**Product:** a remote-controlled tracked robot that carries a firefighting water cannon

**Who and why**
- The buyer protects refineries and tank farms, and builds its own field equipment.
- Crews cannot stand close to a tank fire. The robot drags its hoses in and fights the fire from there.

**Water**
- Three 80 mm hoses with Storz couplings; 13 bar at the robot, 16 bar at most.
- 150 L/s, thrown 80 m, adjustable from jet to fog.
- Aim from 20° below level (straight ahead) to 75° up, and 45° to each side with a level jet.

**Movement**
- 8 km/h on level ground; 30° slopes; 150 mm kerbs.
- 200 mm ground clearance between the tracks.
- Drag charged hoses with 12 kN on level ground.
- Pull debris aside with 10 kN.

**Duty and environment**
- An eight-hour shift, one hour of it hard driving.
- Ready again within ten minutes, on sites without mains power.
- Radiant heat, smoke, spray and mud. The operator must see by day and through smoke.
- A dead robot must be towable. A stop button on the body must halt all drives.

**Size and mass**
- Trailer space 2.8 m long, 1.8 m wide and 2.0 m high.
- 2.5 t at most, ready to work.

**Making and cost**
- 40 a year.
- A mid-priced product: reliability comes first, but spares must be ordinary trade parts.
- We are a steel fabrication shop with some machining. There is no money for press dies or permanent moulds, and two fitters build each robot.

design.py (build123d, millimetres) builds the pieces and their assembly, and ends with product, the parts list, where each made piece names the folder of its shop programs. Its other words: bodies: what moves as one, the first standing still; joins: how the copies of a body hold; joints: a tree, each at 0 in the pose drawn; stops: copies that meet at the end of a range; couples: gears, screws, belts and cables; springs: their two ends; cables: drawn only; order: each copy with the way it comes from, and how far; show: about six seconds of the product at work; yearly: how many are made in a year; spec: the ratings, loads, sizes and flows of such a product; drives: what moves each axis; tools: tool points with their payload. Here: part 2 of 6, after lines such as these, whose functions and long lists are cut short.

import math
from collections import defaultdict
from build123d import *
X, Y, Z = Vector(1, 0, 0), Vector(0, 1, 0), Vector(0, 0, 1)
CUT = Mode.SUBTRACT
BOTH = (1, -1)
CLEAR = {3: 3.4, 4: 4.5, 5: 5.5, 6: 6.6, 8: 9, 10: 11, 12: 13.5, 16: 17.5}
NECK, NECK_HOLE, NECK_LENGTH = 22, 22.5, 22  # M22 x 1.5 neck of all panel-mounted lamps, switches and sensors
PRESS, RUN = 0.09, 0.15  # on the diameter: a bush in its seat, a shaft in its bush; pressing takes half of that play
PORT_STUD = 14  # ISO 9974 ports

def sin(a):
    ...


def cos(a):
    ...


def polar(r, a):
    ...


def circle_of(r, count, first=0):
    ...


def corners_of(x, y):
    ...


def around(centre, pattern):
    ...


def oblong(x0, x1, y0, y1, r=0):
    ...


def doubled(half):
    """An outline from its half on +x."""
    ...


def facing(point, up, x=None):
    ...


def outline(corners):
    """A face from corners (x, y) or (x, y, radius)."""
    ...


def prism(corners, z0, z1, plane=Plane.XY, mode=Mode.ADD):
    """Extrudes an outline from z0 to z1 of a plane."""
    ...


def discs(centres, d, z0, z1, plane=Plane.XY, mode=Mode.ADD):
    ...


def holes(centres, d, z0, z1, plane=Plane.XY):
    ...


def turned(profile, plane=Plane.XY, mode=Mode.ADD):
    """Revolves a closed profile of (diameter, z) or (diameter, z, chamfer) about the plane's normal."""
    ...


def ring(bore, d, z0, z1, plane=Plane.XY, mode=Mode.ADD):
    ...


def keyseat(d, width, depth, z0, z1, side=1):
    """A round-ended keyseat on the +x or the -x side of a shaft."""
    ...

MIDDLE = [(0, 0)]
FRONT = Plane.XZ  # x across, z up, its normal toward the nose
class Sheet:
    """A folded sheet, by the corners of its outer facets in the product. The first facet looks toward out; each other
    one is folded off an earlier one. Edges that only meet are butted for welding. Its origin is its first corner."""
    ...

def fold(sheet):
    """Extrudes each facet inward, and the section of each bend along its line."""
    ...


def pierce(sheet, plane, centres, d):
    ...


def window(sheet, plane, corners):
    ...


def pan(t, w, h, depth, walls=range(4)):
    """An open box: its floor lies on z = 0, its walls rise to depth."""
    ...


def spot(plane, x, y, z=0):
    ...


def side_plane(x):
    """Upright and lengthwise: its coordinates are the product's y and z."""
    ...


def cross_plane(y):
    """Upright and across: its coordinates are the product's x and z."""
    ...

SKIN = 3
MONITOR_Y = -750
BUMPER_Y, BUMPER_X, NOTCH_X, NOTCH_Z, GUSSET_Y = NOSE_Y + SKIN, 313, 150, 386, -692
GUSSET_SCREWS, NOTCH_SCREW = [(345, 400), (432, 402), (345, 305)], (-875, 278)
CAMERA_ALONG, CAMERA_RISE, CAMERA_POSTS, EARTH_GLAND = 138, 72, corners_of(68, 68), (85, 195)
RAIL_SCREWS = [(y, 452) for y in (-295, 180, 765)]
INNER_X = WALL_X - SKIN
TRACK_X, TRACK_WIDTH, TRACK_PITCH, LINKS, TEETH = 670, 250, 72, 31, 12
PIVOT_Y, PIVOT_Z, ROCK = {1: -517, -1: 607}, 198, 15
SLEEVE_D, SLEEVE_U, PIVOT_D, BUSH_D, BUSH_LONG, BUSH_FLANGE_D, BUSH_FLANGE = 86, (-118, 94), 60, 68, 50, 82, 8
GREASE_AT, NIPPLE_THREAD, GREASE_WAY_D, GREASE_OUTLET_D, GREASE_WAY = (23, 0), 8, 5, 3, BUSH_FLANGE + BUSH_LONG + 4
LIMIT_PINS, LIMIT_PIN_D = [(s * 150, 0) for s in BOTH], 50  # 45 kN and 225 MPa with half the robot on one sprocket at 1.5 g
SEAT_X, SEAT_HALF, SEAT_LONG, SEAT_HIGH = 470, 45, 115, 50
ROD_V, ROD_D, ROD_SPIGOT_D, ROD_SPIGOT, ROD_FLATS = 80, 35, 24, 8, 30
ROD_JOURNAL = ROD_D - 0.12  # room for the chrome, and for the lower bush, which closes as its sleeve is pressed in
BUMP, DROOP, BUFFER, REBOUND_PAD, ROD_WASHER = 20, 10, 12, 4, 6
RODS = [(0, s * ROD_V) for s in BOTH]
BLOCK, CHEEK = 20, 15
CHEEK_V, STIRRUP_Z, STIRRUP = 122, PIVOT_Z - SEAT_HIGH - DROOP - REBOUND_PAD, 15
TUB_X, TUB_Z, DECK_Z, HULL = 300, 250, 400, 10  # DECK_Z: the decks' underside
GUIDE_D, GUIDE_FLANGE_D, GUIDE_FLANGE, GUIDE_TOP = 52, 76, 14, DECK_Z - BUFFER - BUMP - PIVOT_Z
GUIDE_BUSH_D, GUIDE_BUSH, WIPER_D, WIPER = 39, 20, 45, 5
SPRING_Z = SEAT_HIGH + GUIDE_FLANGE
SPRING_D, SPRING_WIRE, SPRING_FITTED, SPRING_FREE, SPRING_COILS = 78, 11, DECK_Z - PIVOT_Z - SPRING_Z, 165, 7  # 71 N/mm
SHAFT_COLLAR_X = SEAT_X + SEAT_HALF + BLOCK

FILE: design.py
SHAFT_END_X = TRACK_X + SLEEVE_U[1] + BUSH_FLANGE + 0.3
# A unit on its stop pushes the seat plate fore or aft with up to 24 kN. A girder between each side's two frames takes that, on a bolted foot.
# At 6.4 kN m the rods' ends bear 0.2 kN m, against the 0.44 that opens them; the girder has 110 MPa.
GIRDER, GIRDER_WAIST, GIRDER_HAUNCH, GIRDER_FOOT = 8, 100, 170, 50
GIRDER_V, GIRDER_SCREWS = CHEEK_V + CHEEK, [(s * 22, CHEEK_V + CHEEK + 27) for s in BOTH]
GIRDER_Y, GIRDER_HALF = (PIVOT_Y[1] + PIVOT_Y[-1]) / 2, (PIVOT_Y[-1] - PIVOT_Y[1]) / 2 - GIRDER_V


def make_sliding_seat():
    with BuildPart() as p:
        prism(oblong(-SEAT_HALF, SEAT_HALF, -SEAT_LONG, SEAT_LONG), -SEAT_HIGH, SEAT_HIGH)
        holes(RODS, GUIDE_D, -SEAT_HIGH, SEAT_HIGH)
        holes(MIDDLE, 50, -SEAT_HALF, SEAT_HALF, Plane.YZ)
        mouths = p.edges().filter_by(GeomType.CIRCLE).filter_by(lambda e: e.arc_center.Z > 1 or e.arc_center.X > 1)
        chamfer(mouths, 1)
    return p.part


def make_guide_sleeve():
    """A bush and a wiper sit in each end; the room between them holds grease."""
    def seats(z, inward):
        return [(WIPER_D, z, 0.5), (WIPER_D, z + inward * WIPER), (GUIDE_BUSH_D, z + inward * WIPER, 0.5), *[(d, z + inward * (WIPER + GUIDE_BUSH)) for d in (GUIDE_BUSH_D, ROD_D + 2)]]

    with BuildPart() as p:
        turned([(GUIDE_D + 0.06, -SEAT_HIGH, 1), (GUIDE_D + 0.06, SEAT_HIGH), (GUIDE_FLANGE_D, SEAT_HIGH, 0.5), (GUIDE_FLANGE_D, SPRING_Z, 0.5), (GUIDE_D, SPRING_Z), (GUIDE_D, GUIDE_TOP, 0.5),
                *seats(GUIDE_TOP, -1), *reversed(seats(-SEAT_HIGH, 1))])
        holes([(0, SEAT_HIGH + GUIDE_FLANGE / 2)], 6, -GUIDE_FLANGE_D, 0, Plane.YZ)
    return p.part


def make_guide_rod():
    """Ground, then hard-chromed. Its spigots stand in reamed holes of the deck and the seat plate."""
    top = DECK_Z - STIRRUP_Z
    end = [(0, 36), (16, 36), (16, -ROD_SPIGOT), (ROD_SPIGOT_D - 0.04, -ROD_SPIGOT, 0.5), (ROD_SPIGOT_D - 0.04, 0), (ROD_JOURNAL, 0, 1)]
    with BuildPart() as p:
        turned([*end, *[(d, top - z, *c) for d, z, *c in reversed(end)]])
        for s in BOTH:  # spanner flats
            prism(oblong(s * ROD_FLATS / 2, s * ROD_D, -ROD_D, ROD_D), top - BUFFER, top, mode=CUT)
    return p.part


def make_pivot_spring():
    with BuildPart() as p:
        ring(SPRING_D - 2 * SPRING_WIRE, SPRING_D, 0, SPRING_FITTED)
    return p.part


def make_pivot_shaft():
    """Its origin is the inner face of its collar."""
    inner, collar, end = 0.5 - BLOCK - 2 * SEAT_HALF, TRACK_X + SLEEVE_U[0] - BUSH_FLANGE - 0.3 - SHAFT_COLLAR_X, SHAFT_END_X - SHAFT_COLLAR_X
    with BuildPart() as p:
        turned([(0, inner + 36), (16, inner + 36), (16, inner), (49.96, inner, 1), (49.96, 0), (78, 0, 0.5), (78, collar, 0.5), (PIVOT_D - RUN, collar), (PIVOT_D - RUN, end, 1), (16, end), (16, end - 36), (0, end - 36)])
        holes([GREASE_AT], 6, end - NIPPLE_THREAD, end)
        holes([GREASE_AT], GREASE_WAY_D, end - GREASE_WAY - GREASE_OUTLET_D, end)
        holes([(0, end - GREASE_WAY)], GREASE_OUTLET_D, GREASE_AT[0], PIVOT_D, Plane.YZ)
    return p.part


def make_limit_block():
    v, w = LIMIT_PINS[0]
    wing = w * cos(ROCK) + v * sin(ROCK) + LIMIT_PIN_D / 2
    with BuildPart() as p:
        prism(doubled([(74, -56, 10), (74, wing, 15), (v + 20, wing), (v + 20, wing + 28, 5), (70, wing + 72, 40)]), -BLOCK / 2, BLOCK / 2)
        holes(MIDDLE, 54, -BLOCK, BLOCK)
    return p.part


def make_seat_cheek():
    """A portal, under which the motor's hoses pass. Its origin lies under the deck, over the guide rods."""
    foot, wall = STIRRUP_Z - DECK_Z, TUB_X - SEAT_X
    with BuildPart() as p:
        prism([(wall, 0), (SEAT_HALF - 5, 0), (SEAT_HALF - 5, foot), (25, foot), (25, foot - STIRRUP, 2), (-25, foot - STIRRUP, 2), (-25, foot), (-30, foot),
               (-30, -80, 20), (wall + 45, -80, 30), (wall, TUB_Z + 25 - DECK_Z)], -CHEEK / 2, CHEEK / 2)
    return p.part


def make_seat_plate():
    """The cheeks' tongues stand in its notch and its mortise; +y points to the girder."""
    with BuildPart() as p:
        prism(oblong(-SEAT_HALF, SEAT_HALF - 5, -GIRDER_V, GIRDER_V + GIRDER_FOOT, 4), -STIRRUP / 2, STIRRUP / 2)
        for s in BOTH:
            prism(oblong(-25.15, 25.15, s * (CHEEK_V - 0.5), s * (GIRDER_V + 0.5)), -STIRRUP, STIRRUP, mode=CUT)
        holes(RODS, ROD_SPIGOT_D, -STIRRUP, STIRRUP)
        holes(GIRDER_SCREWS, CLEAR[16], -STIRRUP, STIRRUP)
    return p.part


def make_seat_girder():
    """An arch under the deck; its origin is the middle of its upper edge."""
    sole, toe = STIRRUP_Z + BLOCK - DECK_Z, GIRDER_HALF - GIRDER_FOOT
    with BuildPart() as p:
        prism(doubled([(GIRDER_HALF - 12, 0), (GIRDER_HALF, -12), (GIRDER_HALF, sole), (toe, sole), (toe - GIRDER_HAUNCH, -GIRDER_WAIST, 200)]), -GIRDER / 2, GIRDER / 2)
        holes(around((-GIRDER_Y, -DECK_Z), TRACK_NOZZLES[:1]), NECK_HOLE, -GIRDER, GIRDER)
    return p.part


def make_girder_foot():
    """Its origin lies under the pivot."""
    with BuildPart() as p:
        prism(oblong(5 - SEAT_HALF, SEAT_HALF - 5, GIRDER_V, GIRDER_V + GIRDER_FOOT, 4), 0, BLOCK)
        holes(GIRDER_SCREWS, 16, 0, BLOCK)
    return p.part


# ---------------------------------------------------------------- chassis

TUB_Y, DECK_X, FLOOR_Z, DECK_TOP = (-840, 880), 200, TUB_Z + HULL, DECK_Z + HULL
BULKHEAD_Y, MONITOR_BULKHEAD_Y = (-390, -170, 480, 735), -640
HORN_X, CAP_Z, CAP = 170, (425, 471), 15
CAP_SCREWS = doubled([(x, sum(CAP_Z) / 2) for x in (98, 148)])
PIPE_Z, PIPE_D, ELBOW_D, ELBOW_R = 345, 139.7, 114.3, 152  # DN125 main, DN100 long-radius elbow
FLANGE_Z, FLANGE, BEARER = PIPE_Z + ELBOW_R, 20, 15
HOSE_Z, HOSE_WINDOW = 300, (-43, 65)
HOSE_LANES = [(17, 4, 166), (12, 26, 184), (17, 48, 202), (10, -16, 150), (8, -33, 137)]  # main line, brake, main line, drain, speed: diameter, v in the wall, x in the tub
FRONT_NOZZLES, TRACK_NOZZLES, OIL_DRAIN_AT = [(s * 80, 300) for s in BOTH], [(300, 350), (-810, 350)], (100, 160)
VALVE_AT, VALVE_SCREWS = (125, 615), corners_of(30, 65)  # inboard of the decks, so that a spanner reaches each union from above
WINCH_Z, WINCH_SCREWS = 440, corners_of(75, 22)
COLLAR_SCREWS = [(s * 110, z) for s in BOTH for z in (295, 375)]
FLANGE_SCREWS = corners_of(135, 70)
ENGINE_FEET = [(250, -100), (250, 330)]
COOLER_FEET = [(245, -345), (245, -245)]
TANK_X, TANK_Y, TANK_HIGH = (312, 486), (-330, 440), 380
TANK_MIDDLE, TANK_DRAIN = (sum(TANK_X) / 2, sum(TANK_Y) / 2), [(0, 60)]
TANK_SCREWS = [(TANK_MIDDLE[0] + x, y) for x in (-50, 50) for y in (TANK_Y[0] - 20, TANK_Y[1] + 20)]
CONTACTOR_AT, FUSE_BOX_AT, BOX_SIZE, BOX_SCREWS = (350, -520), (370, 600), (75, 120, 50), [(0, -50), (0, 50)]
BATTERY_X, BATTERY_Y = -320, (593.5, 768.5)
BATTERY_RODS = [(BATTERY_X, 494), (BATTERY_X, 868)]
# Eyes for 4.75 t shackles, to tow and lash it, 35 kN each; a crane lifts it by slings round the four track units, from a spreader
EYE_R, EYE_HOLE, FRONT_EYE_AT, FRONT_EYE, REAR_EYE_AT, REAR_EYE = 36, 28, (-900, 286), 20, (915, 245), 15
# The rear plate's right horn rises behind the hatch, for the isolator and the brake release pump
SERVICE_X, SERVICE_TOP, SERVICE_Z, SERVICE_SCREWS = (-HORN_X, -80), 705, {"Release pump": 555, "Isolator": 660}, [(-35, 0), (35, 0)]
SERVICE_AT = {name: (sum(SERVICE_X) / 2, z) for name, z in SERVICE_Z.items()}
TUB = Sheet(HULL, -Z, doubled([(TUB_X, y, TUB_Z) for y in TUB_Y]), *[[(s * TUB_X, y, z) for y, z, _ in oblong(*TUB_Y, TUB_Z, DECK_Z)] for s in BOTH], radius=12)
DECK = Sheet(HULL, -Z,
             [(x, y, DECK_Z) for x, y in [(DECK_X, GUSSET_Y + SKIN + HULL), (470, GUSSET_Y + SKIN + HULL), (INNER_X, -622), (INNER_X, TUB_Y[1]), (DECK_X, TUB_Y[1])]],
             [(INNER_X, y, z) for y, z, _ in oblong(-622, TUB_Y[1], DECK_Z, 480)], radius=12)
DECK_FACE = Plane.XY.offset(DECK_Z)


def hose_window(end=1, y=0, z=0):
    return oblong(*[y + end * v for v in HOSE_WINDOW], z - 16, z + 16, 14)


def make_tub():
    with BuildPart() as p:
        fold(TUB)
        for s in BOTH:
            for end, y in PIVOT_Y.items():
                window(TUB, side_plane(s * TUB_X), hose_window(end, y, HOSE_Z))
            pierce(TUB, side_plane(s * TUB_X), TRACK_NOZZLES, NECK_HOLE)
            pierce(TUB, Plane.XY.offset(TUB_Z), [(s * VALVE_AT[0] + x, VALVE_AT[1] + y) for x, y in VALVE_SCREWS], CLEAR[10])
        pierce(TUB, Plane.XY.offset(TUB_Z), [(0, y) for y in (-740, -520, -280, 270, 610, 810)], 20)  # drains
        pierce(TUB, Plane.XY.offset(TUB_Z), [OIL_DRAIN_AT], NECK_HOLE)
    return p.part


def chassis_deck():
    fold(DECK)
    pierce(DECK, DECK_FACE, [(SEAT_X, y + v) for y in PIVOT_Y.values() for _, v in RODS], ROD_SPIGOT_D)
    pierce(DECK, DECK_FACE, around(TANK_MIDDLE, TANK_DRAIN), 70)
    pierce(DECK, DECK_FACE, COOLER_FEET + TANK_SCREWS + [c for foot in ENGINE_FEET for c in around(foot, MOUNT_SCREWS)], 10)
    pierce(DECK, side_plane(INNER_X), RAIL_SCREWS, 10)


def make_left_deck():
    with BuildPart() as p:
        chassis_deck()
        pierce(DECK, DECK_FACE, around(CONTACTOR_AT, BOX_SCREWS) + around(FUSE_BOX_AT, BOX_SCREWS), CLEAR[6])
    return p.part


def make_right_deck():
    with BuildPart() as p:
        chassis_deck()
        pierce(DECK, DECK_FACE, [(-x, y) for x, y in BATTERY_RODS], 8)
        mirror(about=Plane.YZ, mode=Mode.REPLACE)
    return p.part


def bulkhead(top, saddle_r):
    """The water main lies in a saddle between two horns."""
    prism(doubled([(TUB_X - HULL, FLOOR_Z, 14), (TUB_X - HULL, DECK_Z), (HORN_X, DECK_Z, 8), (HORN_X, top)]), 0, HULL)
    prism(doubled([(saddle_r, PIPE_Z - saddle_r, saddle_r), (saddle_r, FLANGE_Z)]), 0, HULL, mode=CUT)
    holes(CAP_SCREWS, CLEAR[16], 0, HULL)


def make_bulkhead():
    with BuildPart() as p:
        bulkhead(CAP_Z[1], PIPE_D / 2 + 2)
        for s in BOTH:  # hose ways
            prism(oblong(s * 93, s * 225, 278, 345, 12), 0, HULL, mode=CUT)
    return p.part


def make_monitor_bulkhead():
    with BuildPart() as p:
        bulkhead(FLANGE_Z - BEARER, ELBOW_D / 2 + 5)
    return p.part


def make_rear_plate():
    with BuildPart() as p:
        bulkhead(CAP_Z[1], PIPE_D / 2 + 2)
        holes(COLLAR_SCREWS, CLEAR[12], 0, HULL)
        prism([*[(x, CAP_Z[1]) for x in SERVICE_X], *[(x, SERVICE_TOP, 10) for x in reversed(SERVICE_X)]], 0, HULL)
        holes([c for centre in SERVICE_AT.values() for c in around(centre, SERVICE_SCREWS)], 6, 0, HULL)
    return p.part


def make_saddle_cap():
    """Closes a saddle over the main as the cross-member's upper chord: 12 kN at 3 g, where its bolts grip with 21."""
    with BuildPart() as p:
        prism(oblong(-HORN_X, HORN_X, *CAP_Z, 5), 0, CAP)
        holes(CAP_SCREWS, 16, 0, CAP)
    return p.part


def make_front_plate():
    with BuildPart() as p:
        prism(doubled([(TUB_X, TUB_Z, 22), (TUB_X, DECK_Z), (220, FLANGE_Z - BEARER)]), 0, HULL)
        holes([(x, WINCH_Z + z) for x, z in WINCH_SCREWS], CLEAR[10], 0, HULL)
        holes(FRONT_NOZZLES, NECK_HOLE, 0, HULL)
    return p.part


def make_flange_bearer():
    with BuildPart() as p:
        prism(oblong(-30, 30, TUB_Y[0] - HULL - MONITOR_Y, MONITOR_BULKHEAD_Y - MONITOR_Y), 0, BEARER)
        holes([(0, y) for x, y in FLANGE_SCREWS if x > 0], 12, 0, BEARER)
    return p.part


def make_outrigger():
    with BuildPart() as p:
        prism([(TUB_X, 275), (352, 275), (458, 400), (458, 430), (TUB_X, 430)], -HULL / 2, HULL / 2)
        holes(GUSSET_SCREWS, 8, -HULL, HULL)
    return p.part


def make_bumper_tab():
    with BuildPart() as p:
        prism([(TUB_Y[0] - HULL - NOTCH_SCREW[0], s * 15) for s in BOTH] + [(-15, -15, 8), (-15, 15, 8)], -HULL / 2, HULL / 2)
        holes(MIDDLE, 8, -HULL, HULL)
    return p.part


def make_front_eye():
    foot = TUB_Y[0] - HULL - FRONT_EYE_AT[0]
    with BuildPart() as p:
        prism([(foot, 8 - EYE_R), (foot, 90), (foot - 10, 90), (-EYE_R, 15, EYE_R), (-EYE_R, -EYE_R, EYE_R - 1), (foot - 25, -EYE_R, 20)], -FRONT_EYE / 2, FRONT_EYE / 2)
        holes(MIDDLE, EYE_HOLE, -FRONT_EYE, FRONT_EYE)
    return p.part


def make_rear_eye():
    """Its shank laps the tub's wall."""
    with BuildPart() as p:
        prism([(EYE_R, -EYE_R, EYE_R), (EYE_R, 15, EYE_R - 1), (-45, 100, 10), (-125, 100, 10), (-125, 35, 10), (-11, -EYE_R, EYE_R - 1)], -REAR_EYE / 2, REAR_EYE / 2)
        holes(MIDDLE, EYE_HOLE, -REAR_EYE, REAR_EYE)
    return p.part


# ---------------------------------------------------------------- water main

REDUCER_Y, REDUCER = MONITOR_Y + ELBOW_R, 90
HEADER_Y, HEADER_D, HEADER_WALL, HEADER_HALF, PIPE_PLATE, DRAIN_AT = 985, 170, 5, 230, 15, (-60, 0)
INLETS, INLET_D, INLET_THREAD = (-150, 0, 150), 88.9, 87.9  # DN80, G3
MAIN_Y, INLET_Y = (REDUCER_Y + REDUCER, HEADER_Y - 37), (HEADER_Y + 65, HEADER_Y + 130)
MONITOR_BOLTS, DOWELS, FLANGE_SOCKET = circle_of(90, 8, 22.5), circle_of(98, 2), 15  # DN100 PN16


def make_monitor_flange():
    with BuildPart() as p:
        prism(oblong(-160, 160, -112, 112, 25), 0, FLANGE)
        holes(MIDDLE, ELBOW_D - 10, 0, FLANGE)
        holes(MIDDLE, RACE_BORE, FLANGE - FLANGE_SOCKET, FLANGE)
        chamfer(p.edges().filter_by(GeomType.CIRCLE).filter_by(lambda e: abs(2 * e.radius - RACE_BORE) < 0.1).sort_by(Axis.Z)[-1], 1.5)
        holes(MONITOR_BOLTS, 16, 0, FLANGE)
        holes(FLANGE_SCREWS, CLEAR[12], 0, FLANGE)
        holes(DOWELS, 8, 0, FLANGE)
    return p.part


def make_water_main():
    with BuildPart() as p:
        ring(PIPE_D - 8, PIPE_D, 0, MAIN_Y[1] - MAIN_Y[0])
    return p.part


def make_pipe_collar():
    with BuildPart() as p:
        prism(oblong(-135, 135, -85, 85, 15), 0, PIPE_PLATE)
        holes(MIDDLE, PIPE_D + 0.3, 0, PIPE_PLATE)
        holes([(x, z - PIPE_Z) for x, z in COLLAR_SCREWS], 12, 0, PIPE_PLATE)
    return p.part


def make_header():
    """Along x; the inlets are on +z, the main on -z."""
    with BuildPart() as p:
        ring(HEADER_D - 2 * HEADER_WALL, HEADER_D, -HEADER_HALF, HEADER_HALF, Plane.YZ)
        holes([(x, 0) for x in INLETS], INLET_D + 0.3, 0, HEADER_D)
        holes(MIDDLE, PIPE_D + 0.3, -HEADER_D, 0)
    return p.part


def make_header_cap():
    with BuildPart() as p:
        discs(MIDDLE, HEADER_D, 0, PIPE_PLATE)
        holes([*MIDDLE, DRAIN_AT], NECK, 0, PIPE_PLATE)
    return p.part


def make_inlet_nipple():
    end = INLET_Y[1] - INLET_Y[0]
    with BuildPart() as p:
        turned([(76, 0), (INLET_D, 0), (INLET_D, end - 28), (INLET_THREAD, end - 28), (INLET_THREAD, end, 1.5), (76, end)])
    return p.part


# ---------------------------------------------------------------- tanks, air baffle, cabinet and battery clamp

TANK_WIDE, TANK_LONG, TANK_BASE = TANK_X[1] - TANK_X[0], TANK_Y[1] - TANK_Y[0], 5
TANK_PORTS = {"Filler cap": -200, "Return filter": -70, "Suction filter": 150, "Tank sender": 320}
WIDE_PORTS = ("Filler cap", "Suction filter")
FILLER, FILLER_BOSS_D, PORT_BOSS_D = 36, 70, 52
TANK_WALL = Sheet(SKIN, X,
                  [(TANK_WIDE / 2, y, z) for y, z, _ in oblong(SKIN - TANK_LONG / 2, TANK_LONG / 2, 0, TANK_HIGH)],
                  [(x, TANK_LONG / 2, z) for x, z, _ in oblong(-TANK_WIDE / 2, TANK_WIDE / 2, 0, TANK_HIGH)])
BAFFLE_Y, BAFFLE_SCREWS, LOOM_X = -332, [(s * 260, z) for s in BOTH for z in (490, 960)], 288
BAFFLE_SILL, LAMP_NOTCH = CAP_Z[1] + 2, (415, 1050)
BAFFLE_EDGE = [(DECK_X, BAFFLE_SILL), (DECK_X, 418), (504, 418), (518, 432), (518, 484), (528, 484), (528, 1010), (463, 1060), (312, 1060), (312, 1042), (301, 1042), (301, 1060)]  # 4 inside the hood
AIR_BAFFLE = Sheet(2, Y, doubled([(x, BAFFLE_Y, z) for x, z in BAFFLE_EDGE]), doubled([(DECK_X - 4, y, BAFFLE_SILL) for y in (BAFFLE_Y, BULKHEAD_Y[0])]))
CABINET_SIZE, CABINET_PLANE = (340, 420, 130), facing((285, 740, 710), Y, -X)  # its back; it opens toward the rear hatch
STAND_X, STAND_Y, STAND_Z = (215, 440), (745, 860), CABINET_PLANE.origin.Z - CABINET_SIZE[1] / 2
CABINET_SCREWS = [(x, y) for x in (260, 400) for y in (802, 842)]
CABINET = pan(2, *CABINET_SIZE)
CABINET_STAND = Sheet(8, Z, [(x, y, STAND_Z) for x, y, _ in oblong(*STAND_X, *STAND_Y)], *[[(x, y, z) for y, z, _ in oblong(*STAND_Y, DECK_TOP, STAND_Z)] for x in STAND_X], radius=12)
RIM, GASKET, LID_OUTLINE = 6, 3, oblong(-188, 188, -228, 228, 8)
LID_SCREWS = [(u, v) for u in (-180, 0, 180) for v in (-220, 0, 220) if u or v]
BOARD_AT, BOARD_SIZE, BOARD_HOLES = (-55, 140), (200, 100), [*corners_of(95, 45), (-17, 26), (21, -3)]
CONTROLLER_AT, CONTROLLER_SCREWS = (0, -125), corners_of(100, 45)
RADIO_AT, RADIO_SCREWS = (110, 135), [(0, -55), (0, 55)]
SOCKETS, SOCKET_Y = {"supply": -80, "drives": -60, "stop": -32, "key": -9, "logic": 17, "radio": 40, "left lamps": 55, "right lamps": 69, "tail lamps": 83}, -38
LOOMS = {  # each plugs into the cabinet's back: its place there, the way its row of leads runs, and their diameters
    "hood": ((-100, 20), X, {"right lamps": 7, "right antenna": 6.5, "left antenna": 6.5, "ranger": 6, "left lamps": 7, "pan": 7, "tail lamps": 6, "slip ring": 8, "stop": 7, "key": 6, "weather": 6}),
    "front": ((CABINET_PLANE.origin.X - LOOM_X, 10), Z, {"contactor": 5, "driving camera": 6, "elevation": 6, "swivel": 8}),
    "chassis": ((45, 10), Z, {"left spray": 6, "right spray": 6, "left valves": 6, "right valves": 6, "engine": 8, "fuel sender": 6, "front pump": 6, "rear pump": 6, "oil sender": 6})}
LEAD_PITCH, PLUG_LONG, PLUG_WINDOW, PLUG_SCREWS = 9, 40, oblong(-50, 50, -13, 13, 3), [(-57, 0), (57, 0)]
SUPPLY_AT, BREATHER_AT = (-75, -35), (160, 805)


def plug_plane(loom):
    centre, along, _ = LOOMS[loom]
    return facing(spot(CABINET_PLANE, *centre), -Y, along)


def loom_window(grow=0):
    return oblong(LOOM_X - 12 - grow, LOOM_X + 12 + grow, 488 - grow, 562 + grow, 10 + grow)


def make_tank_base():
    with BuildPart() as p:
        prism(oblong(-TANK_WIDE / 2 - 4, TANK_WIDE / 2 + 4, -TANK_LONG / 2 - 36, TANK_LONG / 2 + 36, 8), 0, TANK_BASE)
        holes([(x - TANK_MIDDLE[0], y - TANK_MIDDLE[1]) for x, y in TANK_SCREWS], CLEAR[10], 0, TANK_BASE)
        holes(TANK_DRAIN, PORT_BOSS_D + 0.3, 0, TANK_BASE)
    return p.part


def make_tank_wall():
    with BuildPart() as p:
        fold(TANK_WALL)
    return p.part


def make_tank_baffle():
    half = TANK_WIDE / 2 - SKIN
    with BuildPart() as p:
        prism(doubled([(half - 35, 0), (half, 35), (half, TANK_HIGH - 80)]), 0, SKIN)
    return p.part


def make_tank_top():
    with BuildPart() as p:
        prism(oblong(-TANK_WIDE / 2, TANK_WIDE / 2, -TANK_LONG / 2, TANK_LONG / 2, 3), 0, TANK_BASE)
        for name, y in TANK_PORTS.items():
            holes([(0, y)], (FILLER_BOSS_D if name in WIDE_PORTS else PORT_BOSS_D) + 0.3, 0, TANK_BASE)
    return p.part


def tank_boss(d, port):
    discs(MIDDLE, d, -PORT_STUD - 1, 0)
    holes(MIDDLE, port, -PORT_STUD - 1, 0)


def make_filler_boss():
    with BuildPart() as p:
        tank_boss(FILLER_BOSS_D, FILLER)
    return p.part


def make_port_boss():
    with BuildPart() as p:
        tank_boss(PORT_BOSS_D, NECK)
    return p.part


def make_air_baffle():
    """Parts the room behind the louvre from the engine bay, so that the cooler's hot air leaves and cannot come round again."""
    face = cross_plane(BAFFLE_Y)
    with BuildPart() as p:
        fold(AIR_BAFFLE)
        window(AIR_BAFFLE, face, oblong(-250, 250, 505, 945, 10))
        window(AIR_BAFFLE, face, loom_window())
        for s in BOTH:  # the lamps' leads come down with the hood
            window(AIR_BAFFLE, face, oblong(s * LAMP_NOTCH[0] - 12, s * LAMP_NOTCH[0] + 12, LAMP_NOTCH[1] - 12, 1100, 12))
        pierce(AIR_BAFFLE, face, BAFFLE_SCREWS, CLEAR[6])
    return p.part


def make_cabinet_stand():
    with BuildPart() as p:
        fold(CABINET_STAND)
        pierce(CABINET_STAND, Plane.XY.offset(STAND_Z), CABINET_SCREWS, 8)
    return p.part


def make_cabinet():
    """Its four corner seams are welded shut when the rim is welded on."""
    floor = cross_plane(-CABINET_SIZE[1] / 2)

    def on_floor(centres):
        return [(CABINET_PLANE.origin.X - x, y - CABINET_PLANE.origin.Y) for x, y in centres]

    with BuildPart() as p:
        fold(CABINET)
        for centre, along, _ in LOOMS.values():
            back = facing(centre, Z, X if along == X else Y)
            window(CABINET, back, PLUG_WINDOW)
            pierce(CABINET, back, PLUG_SCREWS, CLEAR[4])
        pierce(CABINET, Plane.XY, [SUPPLY_AT], NECK_HOLE)
        pierce(CABINET, Plane.XY, around(BOARD_AT, BOARD_HOLES), 4.2)
        pierce(CABINET, Plane.XY, around(CONTROLLER_AT, CONTROLLER_SCREWS) + around(RADIO_AT, RADIO_SCREWS), CLEAR[6])
        pierce(CABINET, floor, on_floor(CABINET_SCREWS), CLEAR[8])
        pierce(CABINET, floor, on_floor([BREATHER_AT]), NECK_HOLE)
    return p.part


def lid_frame(t, screw_hole):
    x, y = CABINET_SIZE[0] / 2 - 6, CABINET_SIZE[1] / 2 - 6
    prism(LID_OUTLINE, 0, t)
    prism(oblong(-x, x, -y, y, 6), 0, t, mode=CUT)
    holes(LID_SCREWS, screw_hole, 0, t)


def make_cabinet_rim():
    with BuildPart() as p:
        lid_frame(RIM, 5)
    return p.part


def make_cabinet_lid():
    with BuildPart() as p:
        prism(LID_OUTLINE, 0, SKIN)
        holes(LID_SCREWS, CLEAR[5], 0, SKIN)
    return p.part


def make_cabinet_seal():
    """Closed-cell NBR, squeezed by a third."""
    with BuildPart() as p:
        lid_frame(GASKET, CLEAR[5])
    return p.part


def make_power_board():
    with BuildPart() as p:
        prism(oblong(-BOARD_SIZE[0] / 2, BOARD_SIZE[0] / 2, -BOARD_SIZE[1] / 2, BOARD_SIZE[1] / 2), 0, 1.6)
        holes(BOARD_HOLES, 3.2, 0, 1.6)
    return p.part


CLAMP_HALF = (BATTERY_RODS[1][1] - BATTERY_RODS[0][1]) / 2
BATTERY_TRAY, BATTERY_HIGH = pan(2, 250, 358, 30), 172


def make_battery_tray():
    with BuildPart() as p:
        fold(BATTERY_TRAY)
    return p.part


def make_battery_clamp():
    with BuildPart() as p:
        prism(oblong(-18, 18, -CLAMP_HALF - 14, CLAMP_HALF + 14, 6), 0, 6)
        holes([(0, s * CLAMP_HALF) for s in BOTH], CLEAR[8], 0, 6)
    return p.part


# ---------------------------------------------------------------- monitor

ELEVATION_Z, ELEVATION = 855, 27
WATERWAY, VANE_R, VANE = 100, 42, 5  # 19 m/s at 150 L/s; the three vaned bends lose about 2 bar
RACE_BORE, RACE_D, RACE, RACE_LIP, CIRCLIP, CIRCLIP_D = 110, 135, 12, 126, 2.5, 106.6
RACE_SEAT, SLEW_D, SLEW, SLEW_LIP = RACE_BORE + 0.02, 145, 15, 135  # two crossed-roller rings take the 1.9 kN m of the jet
BASE_Z, CASE_Z, STEM_TOP = FLANGE_Z + FLANGE, 575, 640
SEAL_LAND, SEAL_ROOT, GLAND = RACE_BORE - 0.15, 105.2, 1.55  # for O-rings 105 x 3; the depth of the grooves for cords of 2
WELD_SOCKET_D, WELD_SOCKET = 106, 4
MODULE, WHEEL_TEETH, WORM_D, BACKLASH = 2.5, 56, 32, 0.3  # one start, lead angle 4.5 degrees: it locks itself
WORM_Y, WORM_LEAD = (MODULE * WHEEL_TEETH + WORM_D) / 2, math.pi * MODULE
CASE_HALF, CASE_HIGH, CASE_FLOOR, CASE_PILOT, CASE_POCKET, LID = 83, 50, 12, 5, 150, 5
WORM_Z, WORM_SEAT, WHEEL_FACE, WHEEL_HUB = CASE_HIGH / 2, 39.98, 20, 22  # the seat: 40 N7, for 6203 bearings
LID_GROOVE, FOOT_GROOVE, WORM_GLAND, WORM_CAP, WORM_SEAL_D, NIPPLE_AT = (154, 160), 150.4, (44, 1.15), 8, 22, (35, WORM_Z)
CASE_OUTLINE = oblong(-CASE_HALF, CASE_HALF, -CASE_HALF, WORM_Y + 36, 3)
CASE_OUTLINE[:2] = [(x, y, 16) for x, y, _ in CASE_OUTLINE[:2]]
CASE_SCREWS, WORM_SCREWS, COVER_SCREWS = doubled([(68, -68), (66, 60)]), [(-27, 0), (27, 0)], doubled([(74, -46), (74, 40)])
PILOT_D, CASE_SCREW_Z, CLIP_AT, WORM_FLANGE = SLEW_D + 0.05, CASE_HIGH - 9, (72, 112), oblong(-34, 34, -24, 24, 10)
STEM_SEAT, STEM_D, STEM_SEAL_D, STEM_SEAL = 114, 120, 140, 7.5
TRAY_FLOOR, TRAY_R, TRAY_HIGH, TRAY_GATE = 10, 116, 21, (6, 56)
NECK_D, NECK_BEND, NECK_LEAN, NECK_LOOP_X = 112, 60, 70, -94
# The neck's foot is as thick as the stem. Both are bevelled and butt-welded 7 deep, with the spigot as backing: 27 MPa from the jet and 16 bar.
NECK_COLLAR, WELD_BEVEL = 22, 6
HUB_X, HUB_BACK_X, HUB_D, HUB_SEAT = -70, -90, 186, RACE_D + 0.1  # the bearing slides into its seat
HUB_SCREWS = [polar(81, 90 + s * a) for s in BOTH for a in (22, 68, 114)]
PAD_X, PAD_Z, PAD_D, YOKE, YOKE_GROOVE = 75, -127, 80, 15, 3
PAD_SCREWS, PAD_DOWELS = corners_of(19, 19), circle_of(29, 2)  # the dowels alone bear the 700 N m of jet and drive, at 155 MPa
CASE_X = PAD_X + YOKE
NECK_FOOT = STEM_TOP - ELEVATION_Z
CAST_STOCK, CAST_DRAFT = 3, 0.027
BALL_R, BALL_FACE, BALL_NECK_D, PORT_D, PORT_SEAT, GUARD_SEAT = 78, PAD_X - 3.3, 118, 114, 74, 72
TRUNNION_D, TRUNNION_BUSH_D, TRUNNION_SEAL_X, WHEEL_SEAT = 50, 56, 81, 45
# Two opposite keys DIN 6885 14x9x36 in open seats: 42 MPa on their flanks at the rated 180 N m, 70 at a stall, if three quarters bear
KEY_SIZE, KEY_SEAT, KEY_WAY, WHEEL_BOSS, WHEEL_WASHER = (14, 9, 36), 5.5, 3.8, 14.5, 8
TRUNNION_END = CASE_X + WORM_Z + WHEEL_BOSS - 0.5
KEY_START = CASE_X + WORM_Z - WHEEL_HUB + 0.2
GUARD_SCREWS = [(0, -15), (0, 15)]


def seal_groove(z0, z1):
    return [(SEAL_LAND, z0), (SEAL_ROOT, z0), (SEAL_ROOT, z1), (SEAL_LAND, z1)]

def race_seat(z):
    """From the far face of a bearing at z on to the end of a spigot: circlip groove, seal land and nose."""
    return [(RACE_SEAT, z), (CIRCLIP_D, z), *[(d, z - CIRCLIP - 0.1) for d in (CIRCLIP_D, SEAL_LAND)], *seal_groove(z - 11, z - 15), (SEAL_LAND, z - 19, 1), (WATERWAY, z - 19)]


def race_bore(z, d=HUB_SEAT, lip=RACE_LIP):
    """The room for race_seat."""
    return [(d, z), (lip, z), (lip, z - 5), (RACE_BORE, z - 5, 1.5), (RACE_BORE, z - 20)]


RACE_Z = CASE_Z + CASE_PILOT - 2 * SLEW  # underside of the two slew bearings


def make_monitor_base():
    high, floor = CASE_Z - BASE_Z, RACE_Z - BASE_Z
    with BuildPart() as p:
        turned([(WATERWAY, -14), (SEAL_LAND, -14, 1), *seal_groove(-10, -6), (SEAL_LAND, 0), (220, 0, 1), (220, high, 1), (SLEW_D, high, 1), *race_bore(floor, SLEW_D, SLEW_LIP), (WATERWAY, floor - 20)])
        holes(MONITOR_BOLTS, 18, 0, high)  # DN100 PN16
        holes(MONITOR_BOLTS, 26, high - 18, high)
        holes(CASE_SCREWS, 8, high - 20, high)
        holes(DOWELS, 8.2, 0, high)
        holes([(0, floor - 2.5)], 4, SLEW_LIP / 2 - 1, 110, FRONT)  # weep hole, between the water's seal and the bearings
    return p.part


def make_swivel_stem():
    """Its origin is level with the worm."""
    level = CASE_Z + WORM_Z
    top, shoulder, spigot = STEM_TOP - level, CASE_Z + CASE_PILOT - level, WELD_SOCKET_D - 0.2
    with BuildPart() as p:
        turned([(WATERWAY, top + WELD_SOCKET), (spigot, top + WELD_SOCKET, 0.5), (spigot, top), (STEM_D - 2 * WELD_BEVEL, top), (STEM_D, top - WELD_BEVEL / 2),
                (STEM_D, WHEEL_HUB, 1), (STEM_SEAT - 0.1, WHEEL_HUB), (STEM_SEAT - 0.1, shoulder), (RACE_SEAT, shoulder), *race_seat(RACE_Z - level)])
        keyseat(STEM_SEAT, 8, 4, -9, 16)
    return p.part


NECK_SLOPE = (NECK_BEND * (2 * cos(NECK_LEAN) - 1) - NECK_LOOP_X) / sin(NECK_LEAN)
KNEE = Vector(-NECK_BEND, 0, -NECK_BEND * (1 + 2 * sin(NECK_LEAN)) - NECK_SLOPE * cos(NECK_LEAN))  # the centres of the waterway's three bends
LOOP, ELBOW = Vector(NECK_LOOP_X, 0, -NECK_BEND), Vector(NECK_BEND, 0, -NECK_BEND)


def on_bend(centre, a):
    return centre + Vector(cos(a), 0, sin(a)) * NECK_BEND


def bent_tube(d, start, end, *bends):
    """A round section swept from start, up along z, round each bend (centre, from, to) and on to end."""
    path, here = [], Vector(start)
    for centre, first, last in bends:
        path += [Edge.make_line(here, on_bend(centre, first)), Edge.make_three_point_arc(*[on_bend(centre, a) for a in (first, (first + last) / 2, last)])]
        here = on_bend(centre, last)
    with BuildSketch(facing(start, Z, Y)) as section:
        Circle(d / 2)
    sweep(section.sketch, Wire([*path, Edge.make_line(here, end)]))


def neck_tube(d, below, beyond):
    bent_tube(d, (0, 0, below), (beyond, 0, 0), (KNEE, 0, NECK_LEAN), (LOOP, 180 + NECK_LEAN, 90))


def vane(centre, first, last):
    """The slot in a core that casts a turning vane; it has draft toward both walls."""
    half = [(VANE / 2 + 1.5, -NECK_BEND), (VANE / 2, 0), (VANE / 2 + 1.5, NECK_BEND)]
    with BuildSketch(facing(centre, (sin(first), 0, -cos(first)), (cos(first), 0, sin(first)))) as section:
        add(outline(around((VANE_R, 0), doubled(half))))
    revolve(section.sketch, Axis(centre, -Y), last - first, mode=CUT)


def gooseneck_core(prints):
    with BuildPart(mode=Mode.PRIVATE) as core:
        neck_tube(WATERWAY, NECK_FOOT - prints, HUB_X + prints)
        vane(KNEE, 5, NECK_LEAN - 5)
        vane(LOOP, 115, 175 + NECK_LEAN)
    return core.part


def drafted_disc(centre_z, d, x0, x1):
    """A round boss along x whose flat faces fall away from the parting, y = 0."""
    rise = CAST_DRAFT * d / 2
    with BuildPart(mode=Mode.PRIVATE) as boss:
        discs([(0, centre_z)], d, x0 - 10, x1 + 10, Plane.YZ)
        prism([(x1 + rise, 0), (x1 - rise, d), (x0 + rise, d), (x0 - rise, 0), (x0 + rise, -d), (x1 - rise, -d)], centre_z - d, centre_z + d, mode=Mode.INTERSECT)
    add(boss.part)


def gooseneck_outside():
    """The casting's outside, with its machining stock."""
    neck_tube(NECK_D, NECK_FOOT, HUB_X - 5)
    turned([(0, NECK_FOOT - CAST_STOCK - 2), (STEM_D, NECK_FOOT - CAST_STOCK - 2), (STEM_D, NECK_FOOT + NECK_COLLAR), (WATERWAY, NECK_FOOT + NECK_COLLAR + 14), (0, NECK_FOOT + NECK_COLLAR + 14)])
    prism([(0, NECK_FOOT - CAST_STOCK - 1.9), (70, NECK_FOOT - CAST_STOCK), (70, NECK_FOOT - 20), (-70, NECK_FOOT - 20), (-70, NECK_FOOT - CAST_STOCK)], -70, 70, Plane.YZ, CUT)
    drafted_disc(0, HUB_D, HUB_BACK_X - 1, HUB_X + 2)
    turned([(0, HUB_X - 5), (140, HUB_X - 5), (140, HUB_BACK_X - 5), (NECK_D + 3, HUB_BACK_X - 26), (0, HUB_BACK_X - 40)], Plane.YZ)
    drafted_disc(PAD_Z, PAD_D, -45, PAD_X + 2)
    fillet(edges().sort_by_distance((NECK_D / 2, 0, PAD_Z - PAD_D / 2))[0], 4)


def make_gooseneck():
    with BuildPart() as p:
        gooseneck_outside()
        add(gooseneck_core(20), mode=CUT)
        prism(oblong(-100, 100, -56, 110), HUB_X, HUB_X + 10, Plane.YZ, CUT)
        turned([(0, HUB_X + 10), (HUB_SEAT, HUB_X + 10), *race_bore(HUB_X - RACE), (0, HUB_X - RACE - 20)], Plane.YZ, CUT)
        holes(HUB_SCREWS, CLEAR[8], HUB_BACK_X, HUB_X, Plane.YZ)
        holes(HUB_SCREWS, 16, HUB_BACK_X - 6, HUB_BACK_X, Plane.YZ)
        holes([(0, PAD_Z)], PAD_D + 4, PAD_X, PAD_X + 10, Plane.YZ)
        holes(around((0, PAD_Z), PAD_SCREWS), 10, PAD_X - 22, PAD_X, Plane.YZ)
        holes(around((0, PAD_Z), PAD_DOWELS), 10, PAD_X - 16, PAD_X, Plane.YZ)
        holes([(HUB_X - RACE - 2.5, 0)], 4, RACE_LIP / 2 - 1, HUB_D, FRONT)  # weep hole
        turned([(0, NECK_FOOT), (STEM_D - 2 * WELD_BEVEL, NECK_FOOT), (STEM_D + 2, NECK_FOOT + WELD_BEVEL + 1), (STEM_D + 2, NECK_FOOT - 10), (0, NECK_FOOT - 10)], mode=CUT)
        holes(MIDDLE, WELD_SOCKET_D, NECK_FOOT, NECK_FOOT + WELD_SOCKET + 0.2)
    return p.part


ELBOW_FOOT = race_seat(HUB_X - RACE)[-1][1]


def elbow_tube(prints):
    bent_tube(WATERWAY, (0, 0, ELBOW_FOOT - prints), (PORT_SEAT + prints, 0, 0), (ELBOW, 180, 90))


def elbow_core(prints):
    with BuildPart(mode=Mode.PRIVATE) as core:
        elbow_tube(prints)
        vane(ELBOW, 95, 175)
    return core.part


def elbow_outside():
    """The ball, blended into its neck and its port."""
    Sphere(BALL_R, rotation=(0, 0, 180))
    discs(MIDDLE, BALL_NECK_D, HUB_X, -40)
    discs(MIDDLE, PORT_D, 30, PORT_SEAT, Plane.YZ)
    walls = [*faces().filter_by(GeomType.SPHERE), *faces().filter_by(GeomType.CYLINDER)]
    fillet([edge for edge in edges() if sum(edge in wall.edges() for wall in walls) == 2], 8)


def make_ball_elbow():
    """Along z, the elevation axis; the jet leaves along +x."""
    level, journal, groove = CASE_X + WORM_Z, TRUNNION_D - RUN, [TRUNNION_SEAL_X + s * 1.35 for s in (-1, 1)]
    with BuildPart() as p:
        elbow_outside()
        holes(MIDDLE, 2 * BALL_R, BALL_FACE, BALL_R)
        turned([(0, HUB_X), (RACE_SEAT, HUB_X), *race_seat(HUB_X - RACE)[:-1], (0, ELBOW_FOOT)])
        turned([(0, 60), (journal, 60), (journal, groove[0]), *[(TRUNNION_D - 3.3, z) for z in groove], (journal, groove[1]), (journal, level - WHEEL_HUB, 0.5),
                (WHEEL_SEAT - 0.04, level - WHEEL_HUB), (WHEEL_SEAT - 0.04, TRUNNION_END, 1), (0, TRUNNION_END)])
        add(elbow_core(20), mode=CUT)
        holes(MIDDLE, WELD_SOCKET_D, PORT_SEAT - WELD_SOCKET - 0.2, PORT_SEAT, Plane.YZ)
        holes(MIDDLE, 100, GUARD_SEAT, BALL_R + 1, FRONT)
        holes(GUARD_SCREWS, 6, GUARD_SEAT - 13, GUARD_SEAT, FRONT)
        for s in BOTH:
            keyseat(WHEEL_SEAT, KEY_SIZE[0], KEY_SEAT, KEY_START, TRUNNION_END + KEY_SIZE[0], s)
        holes(MIDDLE, 8, TRUNNION_END - 20, TRUNNION_END)
    return p.part


def make_race_retainer():
    """A horseshoe that holds the elevation bearing in the gooseneck."""
    with BuildPart() as p:
        discs(MIDDLE, HUB_D, 0, 8)
        prism(doubled([(RACE_LIP / 2, -100), (RACE_LIP / 2, RACE_LIP / 2, RACE_LIP / 2)]), 0, 8, mode=CUT)
        prism(oblong(-100, 100, -100, -52), 0, 8, mode=CUT)
        holes(HUB_SCREWS, 8, 0, 8)
    return p.part


def yoke_blank():
    with BuildPart(mode=Mode.PRIVATE) as p:
        prism(doubled([(44, PAD_Z - 41, 16), (CASE_HALF, -CASE_HALF, 16), (CASE_HALF, CASE_HALF, 16)]), 0, YOKE)
        holes(MIDDLE, TRUNNION_BUSH_D, 0, YOKE)
        holes([(y, x) for x, y in CASE_SCREWS], 8, 0, YOKE)
        holes(around((0, PAD_Z), PAD_SCREWS), CLEAR[10], 0, YOKE)
        holes(around((0, PAD_Z), PAD_DOWELS), 10, 0, YOKE)
    return p.part


def make_yoke_plate():
    with BuildPart() as p:
        add(yoke_blank())
        ring(PILOT_D - 12, PILOT_D, YOKE - YOKE_GROOVE, YOKE, mode=CUT)
    return p.part


def make_pilot_ring():
    """Centres the gear case on the trunnion bush, and so sets the worm's centre distance."""
    with BuildPart() as p:
        turned([(SLEW_LIP, 0), (SLEW_D, 0, 0.5), (SLEW_D, YOKE_GROOVE + CASE_PILOT - 0.2, 0.5), (SLEW_LIP, YOKE_GROOVE + CASE_PILOT - 0.2)])
    return p.part


def make_trunnion_bush():
    with BuildPart() as p:
        turned([(TRUNNION_D, 3, 1), (60, 3, 0.5), (60, 0), (TRUNNION_BUSH_D + PRESS, 0), (TRUNNION_BUSH_D + PRESS, -YOKE, 1), (TRUNNION_D, -YOKE, 0.5)])
    return p.part


def make_gear_case():
    """Packed with grease; an O-ring lies in each of its four joints."""
    with BuildPart() as p:
        prism(CASE_OUTLINE, 0, CASE_HIGH)
        holes(MIDDLE, CASE_POCKET, CASE_FLOOR, CASE_HIGH)
        holes(MIDDLE, SLEW_LIP, 0, CASE_FLOOR)
        holes(MIDDLE, PILOT_D, 0, CASE_PILOT)
        holes(MIDDLE, FOOT_GROOVE, 0, GLAND)
        ring(*LID_GROOVE, CASE_HIGH - GLAND, CASE_HIGH, mode=CUT)
        holes(CASE_SCREWS, CLEAR[8], 0, CASE_HIGH)
        holes(CASE_SCREWS, 14, CASE_SCREW_Z, CASE_HIGH)
        holes([*COVER_SCREWS, CLIP_AT], 5, CASE_HIGH - 13, CASE_HIGH)
        holes([NIPPLE_AT], 6, 0, CASE_HALF, FRONT)
        holes([(WORM_Y, WORM_Z)], WORM_SEAT, -CASE_HALF, CASE_HALF, Plane.YZ)
        for s in BOTH:
            holes([(WORM_Y, WORM_Z)], WORM_GLAND[0], s * (CASE_HALF - WORM_GLAND[1]), s * CASE_HALF, Plane.YZ)
            holes(around((WORM_Y, WORM_Z), WORM_SCREWS), 5, s * (CASE_HALF - 12), s * CASE_HALF, Plane.YZ)
    return p.part


def make_gear_lid():
    with BuildPart() as p:
        prism(CASE_OUTLINE, 0, LID)
        holes(COVER_SCREWS, CLEAR[5], 0, LID)
    return p.part


def make_cord_tray():
    """The swivel case's lid, with the stem's seal. The turret's lead lies on it like a clock spring, and winds half a turn each way."""
    bore, d = 2 * TRAY_R, 2 * TRAY_R + 6
    with BuildPart() as p:
        turned([(STEM_SEAL_D, 0, 0.5), (d, 0, 0.5), (d, TRAY_HIGH, 0.5), (bore, TRAY_HIGH, 0.5), (bore, TRAY_FLOOR), (STEM_D + 1, TRAY_FLOOR), (STEM_D + 1, STEM_SEAL), (STEM_SEAL_D, STEM_SEAL)])
        prism(oblong(*TRAY_GATE, 90, d), TRAY_FLOOR, TRAY_HIGH, mode=CUT)
        holes(CASE_SCREWS, 14, 0, TRAY_FLOOR)  # ways for the case's screws
        holes([polar(105, a) for a in (0, 180, 270)], 4, 0, TRAY_FLOOR)  # drains
        holes(COVER_SCREWS, CLEAR[5], 0, TRAY_FLOOR)
        holes(COVER_SCREWS, 10, LID, TRAY_FLOOR)
    return p.part


def make_wheel_washer():
    """It clamps the wheel's hub to the trunnion's shoulder; its screw lies flush, under the lid."""
    sink = SUNK_HEAD[8]
    with BuildPart() as p:
        turned([(CLEAR[8], 0), (WHEEL_SEAT + 13, 0), (WHEEL_SEAT + 13, WHEEL_WASHER), (sink, WHEEL_WASHER), (CLEAR[8], WHEEL_WASHER - (sink - CLEAR[8]) / 2)])
    return p.part


def make_worm_cap():
    with BuildPart() as p:
        prism(WORM_FLANGE, 0, WORM_CAP)
        holes(MIDDLE, WORM_SEAL_D, 0, WORM_CAP)
        holes(MIDDLE, 33, 0, 1)
        holes(WORM_SCREWS, CLEAR[5], 0, WORM_CAP)
    return p.part


def make_handwheel():
    with BuildPart() as p:
        turned([(12, 0, 0.5), (28, 0, 1), (28, 17), (78, 17, 2), (78, 27, 2), (12, 27, 0.5)])
        holes(circle_of(26, 5), 7, 17, 27)  # too small for a finger: the motor turns the wheel
        holes([(0, 6.5)], 6, 0, 20, Plane.YZ)
    return p.part


COVER_HIGH, MOTOR_OFFSET = 54, 54


def make_drive_cover():
    """Over the elevation motor."""
    def shell(inset):
        return oblong(inset - CASE_HALF, CASE_HALF - inset, inset - CASE_HALF, WORM_Y + 36 - inset, 26 - inset)

    with BuildPart() as p:
        prism(shell(0), 0, COVER_HIGH)
        fillet(p.edges().group_by(Axis.Z)[-1], 18)
        prism(shell(20), COVER_HIGH, COVER_HIGH + 1.5)  # raised panel
        with BuildPart(mode=CUT) as room:
            prism(shell(3), 0, COVER_HIGH - 3)
            fillet(room.edges().group_by(Axis.Z)[-1], 15)
        discs(COVER_SCREWS, 15, 0, COVER_HIGH - 12)
        holes(COVER_SCREWS, CLEAR[5], 0, 5)
        holes(COVER_SCREWS, 9.5, 4, COVER_HIGH)
        prism(oblong(WORM_Y - 23, WORM_Y + 23, -30, WORM_Z + MOTOR_OFFSET - CASE_HIGH - LID + 23, 23), CASE_HALF - 22, CASE_HALF, Plane.YZ, CUT)
        prism(oblong(-22, 10, -12, 20, 8), -CASE_HALF, CASE_HALF, Plane.YZ, CUT)  # the cords' ways
    return p.part


# Nozzle: along z, from the middle of the ball elbow
BARREL_END, NOZZLE_START, NOZZLE_END, NOZZLE_D, NOZZLE_HEAD_D, NOZZLE_THREAD = 245, 216, 450, 130, 138, 110
SLEEVE_START, SLEEVE_OD, STROKE, COLLAR_AT, LUG, ACTUATOR_Y = 262, 156, 25, 378, 20, 114
SPIDER, SPIDER_D, BAFFLE, NOZZLE_BORE, THROAT_D = 20, 106, (421, 470), 96, 108
SOCKET_D, SOCKET_END, NOZZLE_SEAL = 112, NOZZLE_START + 13, NOZZLE_START + 5
CORD_GUARD = Sheet(SKIN, -Z, [(x, y, 0) for x, y, _ in oblong(-30, 48, -40, 40)], [(48, -40, 0), (48, 40, 0), (48, 0, 105), (48, -100, 75)])


def make_barrel():
    land, root, nose = SOCKET_D - 0.15, SOCKET_D - 4.8, PORT_SEAT - WELD_SOCKET
    with BuildPart() as p:
        turned([(WATERWAY, nose), (WELD_SOCKET_D - 0.2, nose, 0.5), (WELD_SOCKET_D - 0.2, PORT_SEAT), (PORT_D, PORT_SEAT, 2), (PORT_D, 95), (122, 150), (122, NOZZLE_START - 1, 1), (land, NOZZLE_START - 1),
                (land, NOZZLE_SEAL - 2), (root, NOZZLE_SEAL - 2), (root, NOZZLE_SEAL + 2), (land, NOZZLE_SEAL + 2), (land, SOCKET_END - 3, 0.5), (106, SOCKET_END - 3), (106, SOCKET_END + 1),
                (NOZZLE_THREAD, SOCKET_END + 1), (NOZZLE_THREAD, BARREL_END, 1.5), (NOZZLE_BORE, BARREL_END), (WATERWAY, 170)])
    return p.part


def make_nozzle_body():
    head, floor = COLLAR_AT + STROKE, BARREL_END + SPIDER
    with BuildPart() as p:
        turned([(SOCKET_D, NOZZLE_START, 1), (NOZZLE_D, NOZZLE_START, 2), (NOZZLE_D, head), (NOZZLE_HEAD_D, head), (NOZZLE_HEAD_D, head + 14), (NOZZLE_HEAD_D - 4.6, head + 14), (NOZZLE_HEAD_D - 4.6, head + 18),
                (NOZZLE_HEAD_D, head + 18), (NOZZLE_HEAD_D, NOZZLE_END, 1), (116, NOZZLE_END), (THROAT_D, NOZZLE_END - 4), (THROAT_D, 400), (NOZZLE_BORE, 340), (NOZZLE_BORE, floor),
                (SPIDER_D + 0.3, floor), (SPIDER_D + 0.3, BARREL_END + 8), (111, BARREL_END + 8), (111, BARREL_END), (NOZZLE_THREAD, BARREL_END), (NOZZLE_THREAD, SOCKET_END), (SOCKET_D, SOCKET_END)])
    return p.part


def make_spider():
    with BuildPart() as p:
        with BuildSketch():
            Circle(17)
            with PolarLocations(32, 3):
                Rectangle(46, 12)
            Circle(SPIDER_D / 2, mode=Mode.INTERSECT)
        extrude(amount=SPIDER)
        holes(MIDDLE, 12.2, 0, SPIDER)
    return p.part


def make_baffle_stem():
    seat, end = BARREL_END + SPIDER, BAFFLE[1] + 12
    with BuildPart() as p:
        turned([(0, BARREL_END - 16), (12, BARREL_END - 16, 1), (12, seat), (18, seat), (18, BAFFLE[0]), (12, BAFFLE[0]), (12, end, 1), (0, end)])
    return p.part


def make_baffle():
    """Leaves a ring gap of 10.6 mm, 3350 mm2: 150 L/s at 45 m/s, from 10 bar at the nozzle and 13 at the inlets."""
    with BuildPart() as p:
        turned([(12.2, BAFFLE[0]), (28, BAFFLE[0]), (112, BAFFLE[0] + 42), (112, BAFFLE[1] - 3, 1.5), (76, BAFFLE[1] - 3), (76, BAFFLE[1], 1), (12.2, BAFFLE[1])])
    return p.part


def make_pattern_sleeve():
    """Drawn back, it frees a fog cone of 90 degrees; run out, it turns the cone into a straight jet."""
    rim = COLLAR_AT + LUG
    with BuildPart() as p:
        turned([(NOZZLE_D + 0.2, SLEEVE_START, 1), (144, SLEEVE_START), (SLEEVE_OD, SLEEVE_START + 20), (SLEEVE_OD, rim), (161.9, rim), (161.9, 462, 1), (NOZZLE_HEAD_D + 0.2, 462, 2),
                (NOZZLE_HEAD_D + 0.2, COLLAR_AT), (NOZZLE_D + 0.2, COLLAR_AT, 0.5)])
    return p.part


def make_nozzle_bumper():
    with BuildPart() as p:
        ring(162, 178, COLLAR_AT + LUG, 474)
    return p.part


def lug_ring(bore, d):
    discs(MIDDLE, d, 0, LUG)
    prism(doubled([(30, 50), (20, ACTUATOR_Y + 20, 16)]), 0, LUG)
    holes(MIDDLE, bore + 0.3, 0, LUG)
    holes([(0, ACTUATOR_Y)], CLEAR[8], 0, LUG)
    holes([(0, LUG / 2)], 6, -d, d, Plane.YZ)


def make_sleeve_collar():
    with BuildPart() as p:
        lug_ring(SLEEVE_OD, 182)
    return p.part


def make_actuator_mount():
    with BuildPart() as p:
        lug_ring(NOZZLE_D, SLEEVE_OD)
    return p.part


def make_cord_guard():
    with BuildPart() as p:
        fold(CORD_GUARD)
        pierce(CORD_GUARD, Plane.XY, [(z, x) for x, z in GUARD_SCREWS], CLEAR[6])
    return p.part


# ---------------------------------------------------------------- camera head: z along the pan axis, from the plinth's top

FOOT_PLATE, FOOT_TOP, HEAD_Z, HEAD_TOP, TILT_Z, TILT = 10, 92, 94, 238, 200, 22
HEAD_D, HEAD_BORE, HEAD_FLAT, HEAD_FLOOR, BOSS = 172, 128, 74, HEAD_Z + 10, 19
SPINDLE_FLANGE, PAN_RACES = HEAD_Z - 11, (16, 62)
PAN_SEAL, TILT_SEAL = (70, 85, 8), (25, 32, 4)  # shaft seals: shaft, seat, width
HEAD_SEAT, HEAD_JOURNAL = 46.99, 25.01  # 47 M7 and 25 k5, for 6005 bearings
FOOT_BOLTS, PAN_SCREWS, SPINDLE_SCREWS, BOSS_SCREWS, HEAD_SCREWS = circle_of(58, 4, 45), corners_of(26, 26), circle_of(27, 4, 45), circle_of(33, 4, 45), circle_of(73, 4, 45)
CAMERA_X, TILT_SHAFT_D, TILT_SHAFT_END = HEAD_FLAT + BOSS + 1, 28, 113


def make_camera_base():
    with BuildPart() as p:
        prism(oblong(-86, 86, -86, 86, 10), 0, FOOT_PLATE)
        holes(MIDDLE, 44, 0, FOOT_PLATE)
        holes(CAMERA_POSTS + FOOT_BOLTS, CLEAR[6], 0, FOOT_PLATE)
        holes(PAN_SCREWS, 5, 0, FOOT_PLATE)
    return p.part


def make_camera_foot():
    """Its top falls away from the seal more steeply than the roof leans."""
    low, high = PAN_RACES
    with BuildPart() as p:
        turned([(HEAD_SEAT, FOOT_PLATE, 0.8), (164, FOOT_PLATE), (164, FOOT_PLATE + 8), (140, FOOT_PLATE + 26), (132, FOOT_PLATE + 42), (132, FOOT_TOP - 6), (90, FOOT_TOP),
                (PAN_SEAL[1], FOOT_TOP, 0.5), (PAN_SEAL[1], FOOT_TOP - PAN_SEAL[2]), (76, FOOT_TOP - PAN_SEAL[2]), (76, high + 12), (HEAD_SEAT, high + 12, 0.8), (HEAD_SEAT, high), (41, high), (41, low + 12), (HEAD_SEAT, low + 12)])
        holes(FOOT_BOLTS, 6, FOOT_PLATE, FOOT_PLATE + 15)
    return p.part


def make_pan_spindle():
    low, high = PAN_RACES
    with BuildPart() as p:
        turned([(12, -36), (19.96, -36, 0.5), (19.96, low - 5), (HEAD_JOURNAL, low - 5, 0.5), (HEAD_JOURNAL, low - 1.3), (23.9, low - 1.3), (23.9, low), (HEAD_JOURNAL, low), (HEAD_JOURNAL, high + 12),
                (30, high + 12), (30, SPINDLE_FLANGE), (PAN_SEAL[0], SPINDLE_FLANGE, 1), (PAN_SEAL[0], HEAD_Z), (23.95, HEAD_Z), (23.95, HEAD_Z + 5, 0.5), (12, HEAD_Z + 5)])
        holes(SPINDLE_SCREWS, CLEAR[5], SPINDLE_FLANGE, HEAD_Z)
        prism(oblong(8.5, 12, -12, 12), -36, 2, mode=CUT)
    return p.part


def make_head_housing():
    with BuildPart() as p:
        turned([(24, HEAD_Z, 0.5), (132, HEAD_Z), (132, HEAD_Z + 14), (HEAD_D, HEAD_Z + 46), (HEAD_D, HEAD_TOP),
                (HEAD_BORE + 5.4, HEAD_TOP), (HEAD_BORE + 5.4, HEAD_TOP - GLAND), (HEAD_BORE, HEAD_TOP - GLAND), (HEAD_BORE, HEAD_FLOOR), (24, HEAD_FLOOR)])
        for s in BOTH:
            prism(oblong(s * HEAD_FLAT, s * HEAD_D, -60, 60), HEAD_Z, HEAD_TOP, mode=CUT)
        holes([(0, TILT_Z)], 40, -HEAD_D, HEAD_D, Plane.YZ)
        holes(around((0, TILT_Z), BOSS_SCREWS), 5, -HEAD_D, HEAD_D, Plane.YZ)
        holes(HEAD_SCREWS, 5, HEAD_TOP - 12, HEAD_TOP)
        holes(SPINDLE_SCREWS, CLEAR[5], HEAD_Z, HEAD_FLOOR)
    return p.part


def make_head_lid():
    with BuildPart() as p:
        turned([(0, 18), (100, 18), (100, -3), (HEAD_BORE - 0.1, -3, 0.5), (HEAD_BORE - 0.1, 0), (HEAD_D, 0), (HEAD_D, 8), (116, 30), (0, 30)])
        holes(HEAD_SCREWS, CLEAR[5], 0, 30)
        holes(HEAD_SCREWS, 10, 7, 30)
        for s in BOTH:
            prism(oblong(s * HEAD_FLAT, s * HEAD_D, -60, 60), 0, 30, mode=CUT)
    return p.part


def make_tilt_boss():
    with BuildPart() as p:
        turned([(HEAD_SEAT, GLAND), (52.4, GLAND), (52.4, 0), (104, 0), (104, BOSS, 4), (TILT_SEAL[1], BOSS, 0.3), (TILT_SEAL[1], BOSS - TILT_SEAL[2]), (26, BOSS - TILT_SEAL[2]),
                (26, 13), (41, 13), (41, 12), (HEAD_SEAT, 12)])
        holes(BOSS_SCREWS, CLEAR[5], 0, BOSS)
        holes(BOSS_SCREWS, 10, 7, BOSS)
    return p.part


def make_tilt_shaft():
    with BuildPart() as p:
        half = [(12, TILT_SHAFT_END), (24.96, TILT_SHAFT_END, 1), (24.96, HEAD_FLAT + 12), (HEAD_JOURNAL, HEAD_FLAT + 12), (HEAD_JOURNAL, HEAD_FLAT), (TILT_SHAFT_D, HEAD_FLAT)]
        turned([*half, *[(d, -z, *c) for d, z, *c in reversed(half)]])
        keyseat(28, 8, 4, -12.5, 12.5)
        for s in BOTH:  # the cameras' leads leave here
            prism(oblong(-5, 5, s * 45 - 13, s * 45 + 13, 5), -20, 0, Plane.YZ, CUT)
    return p.part
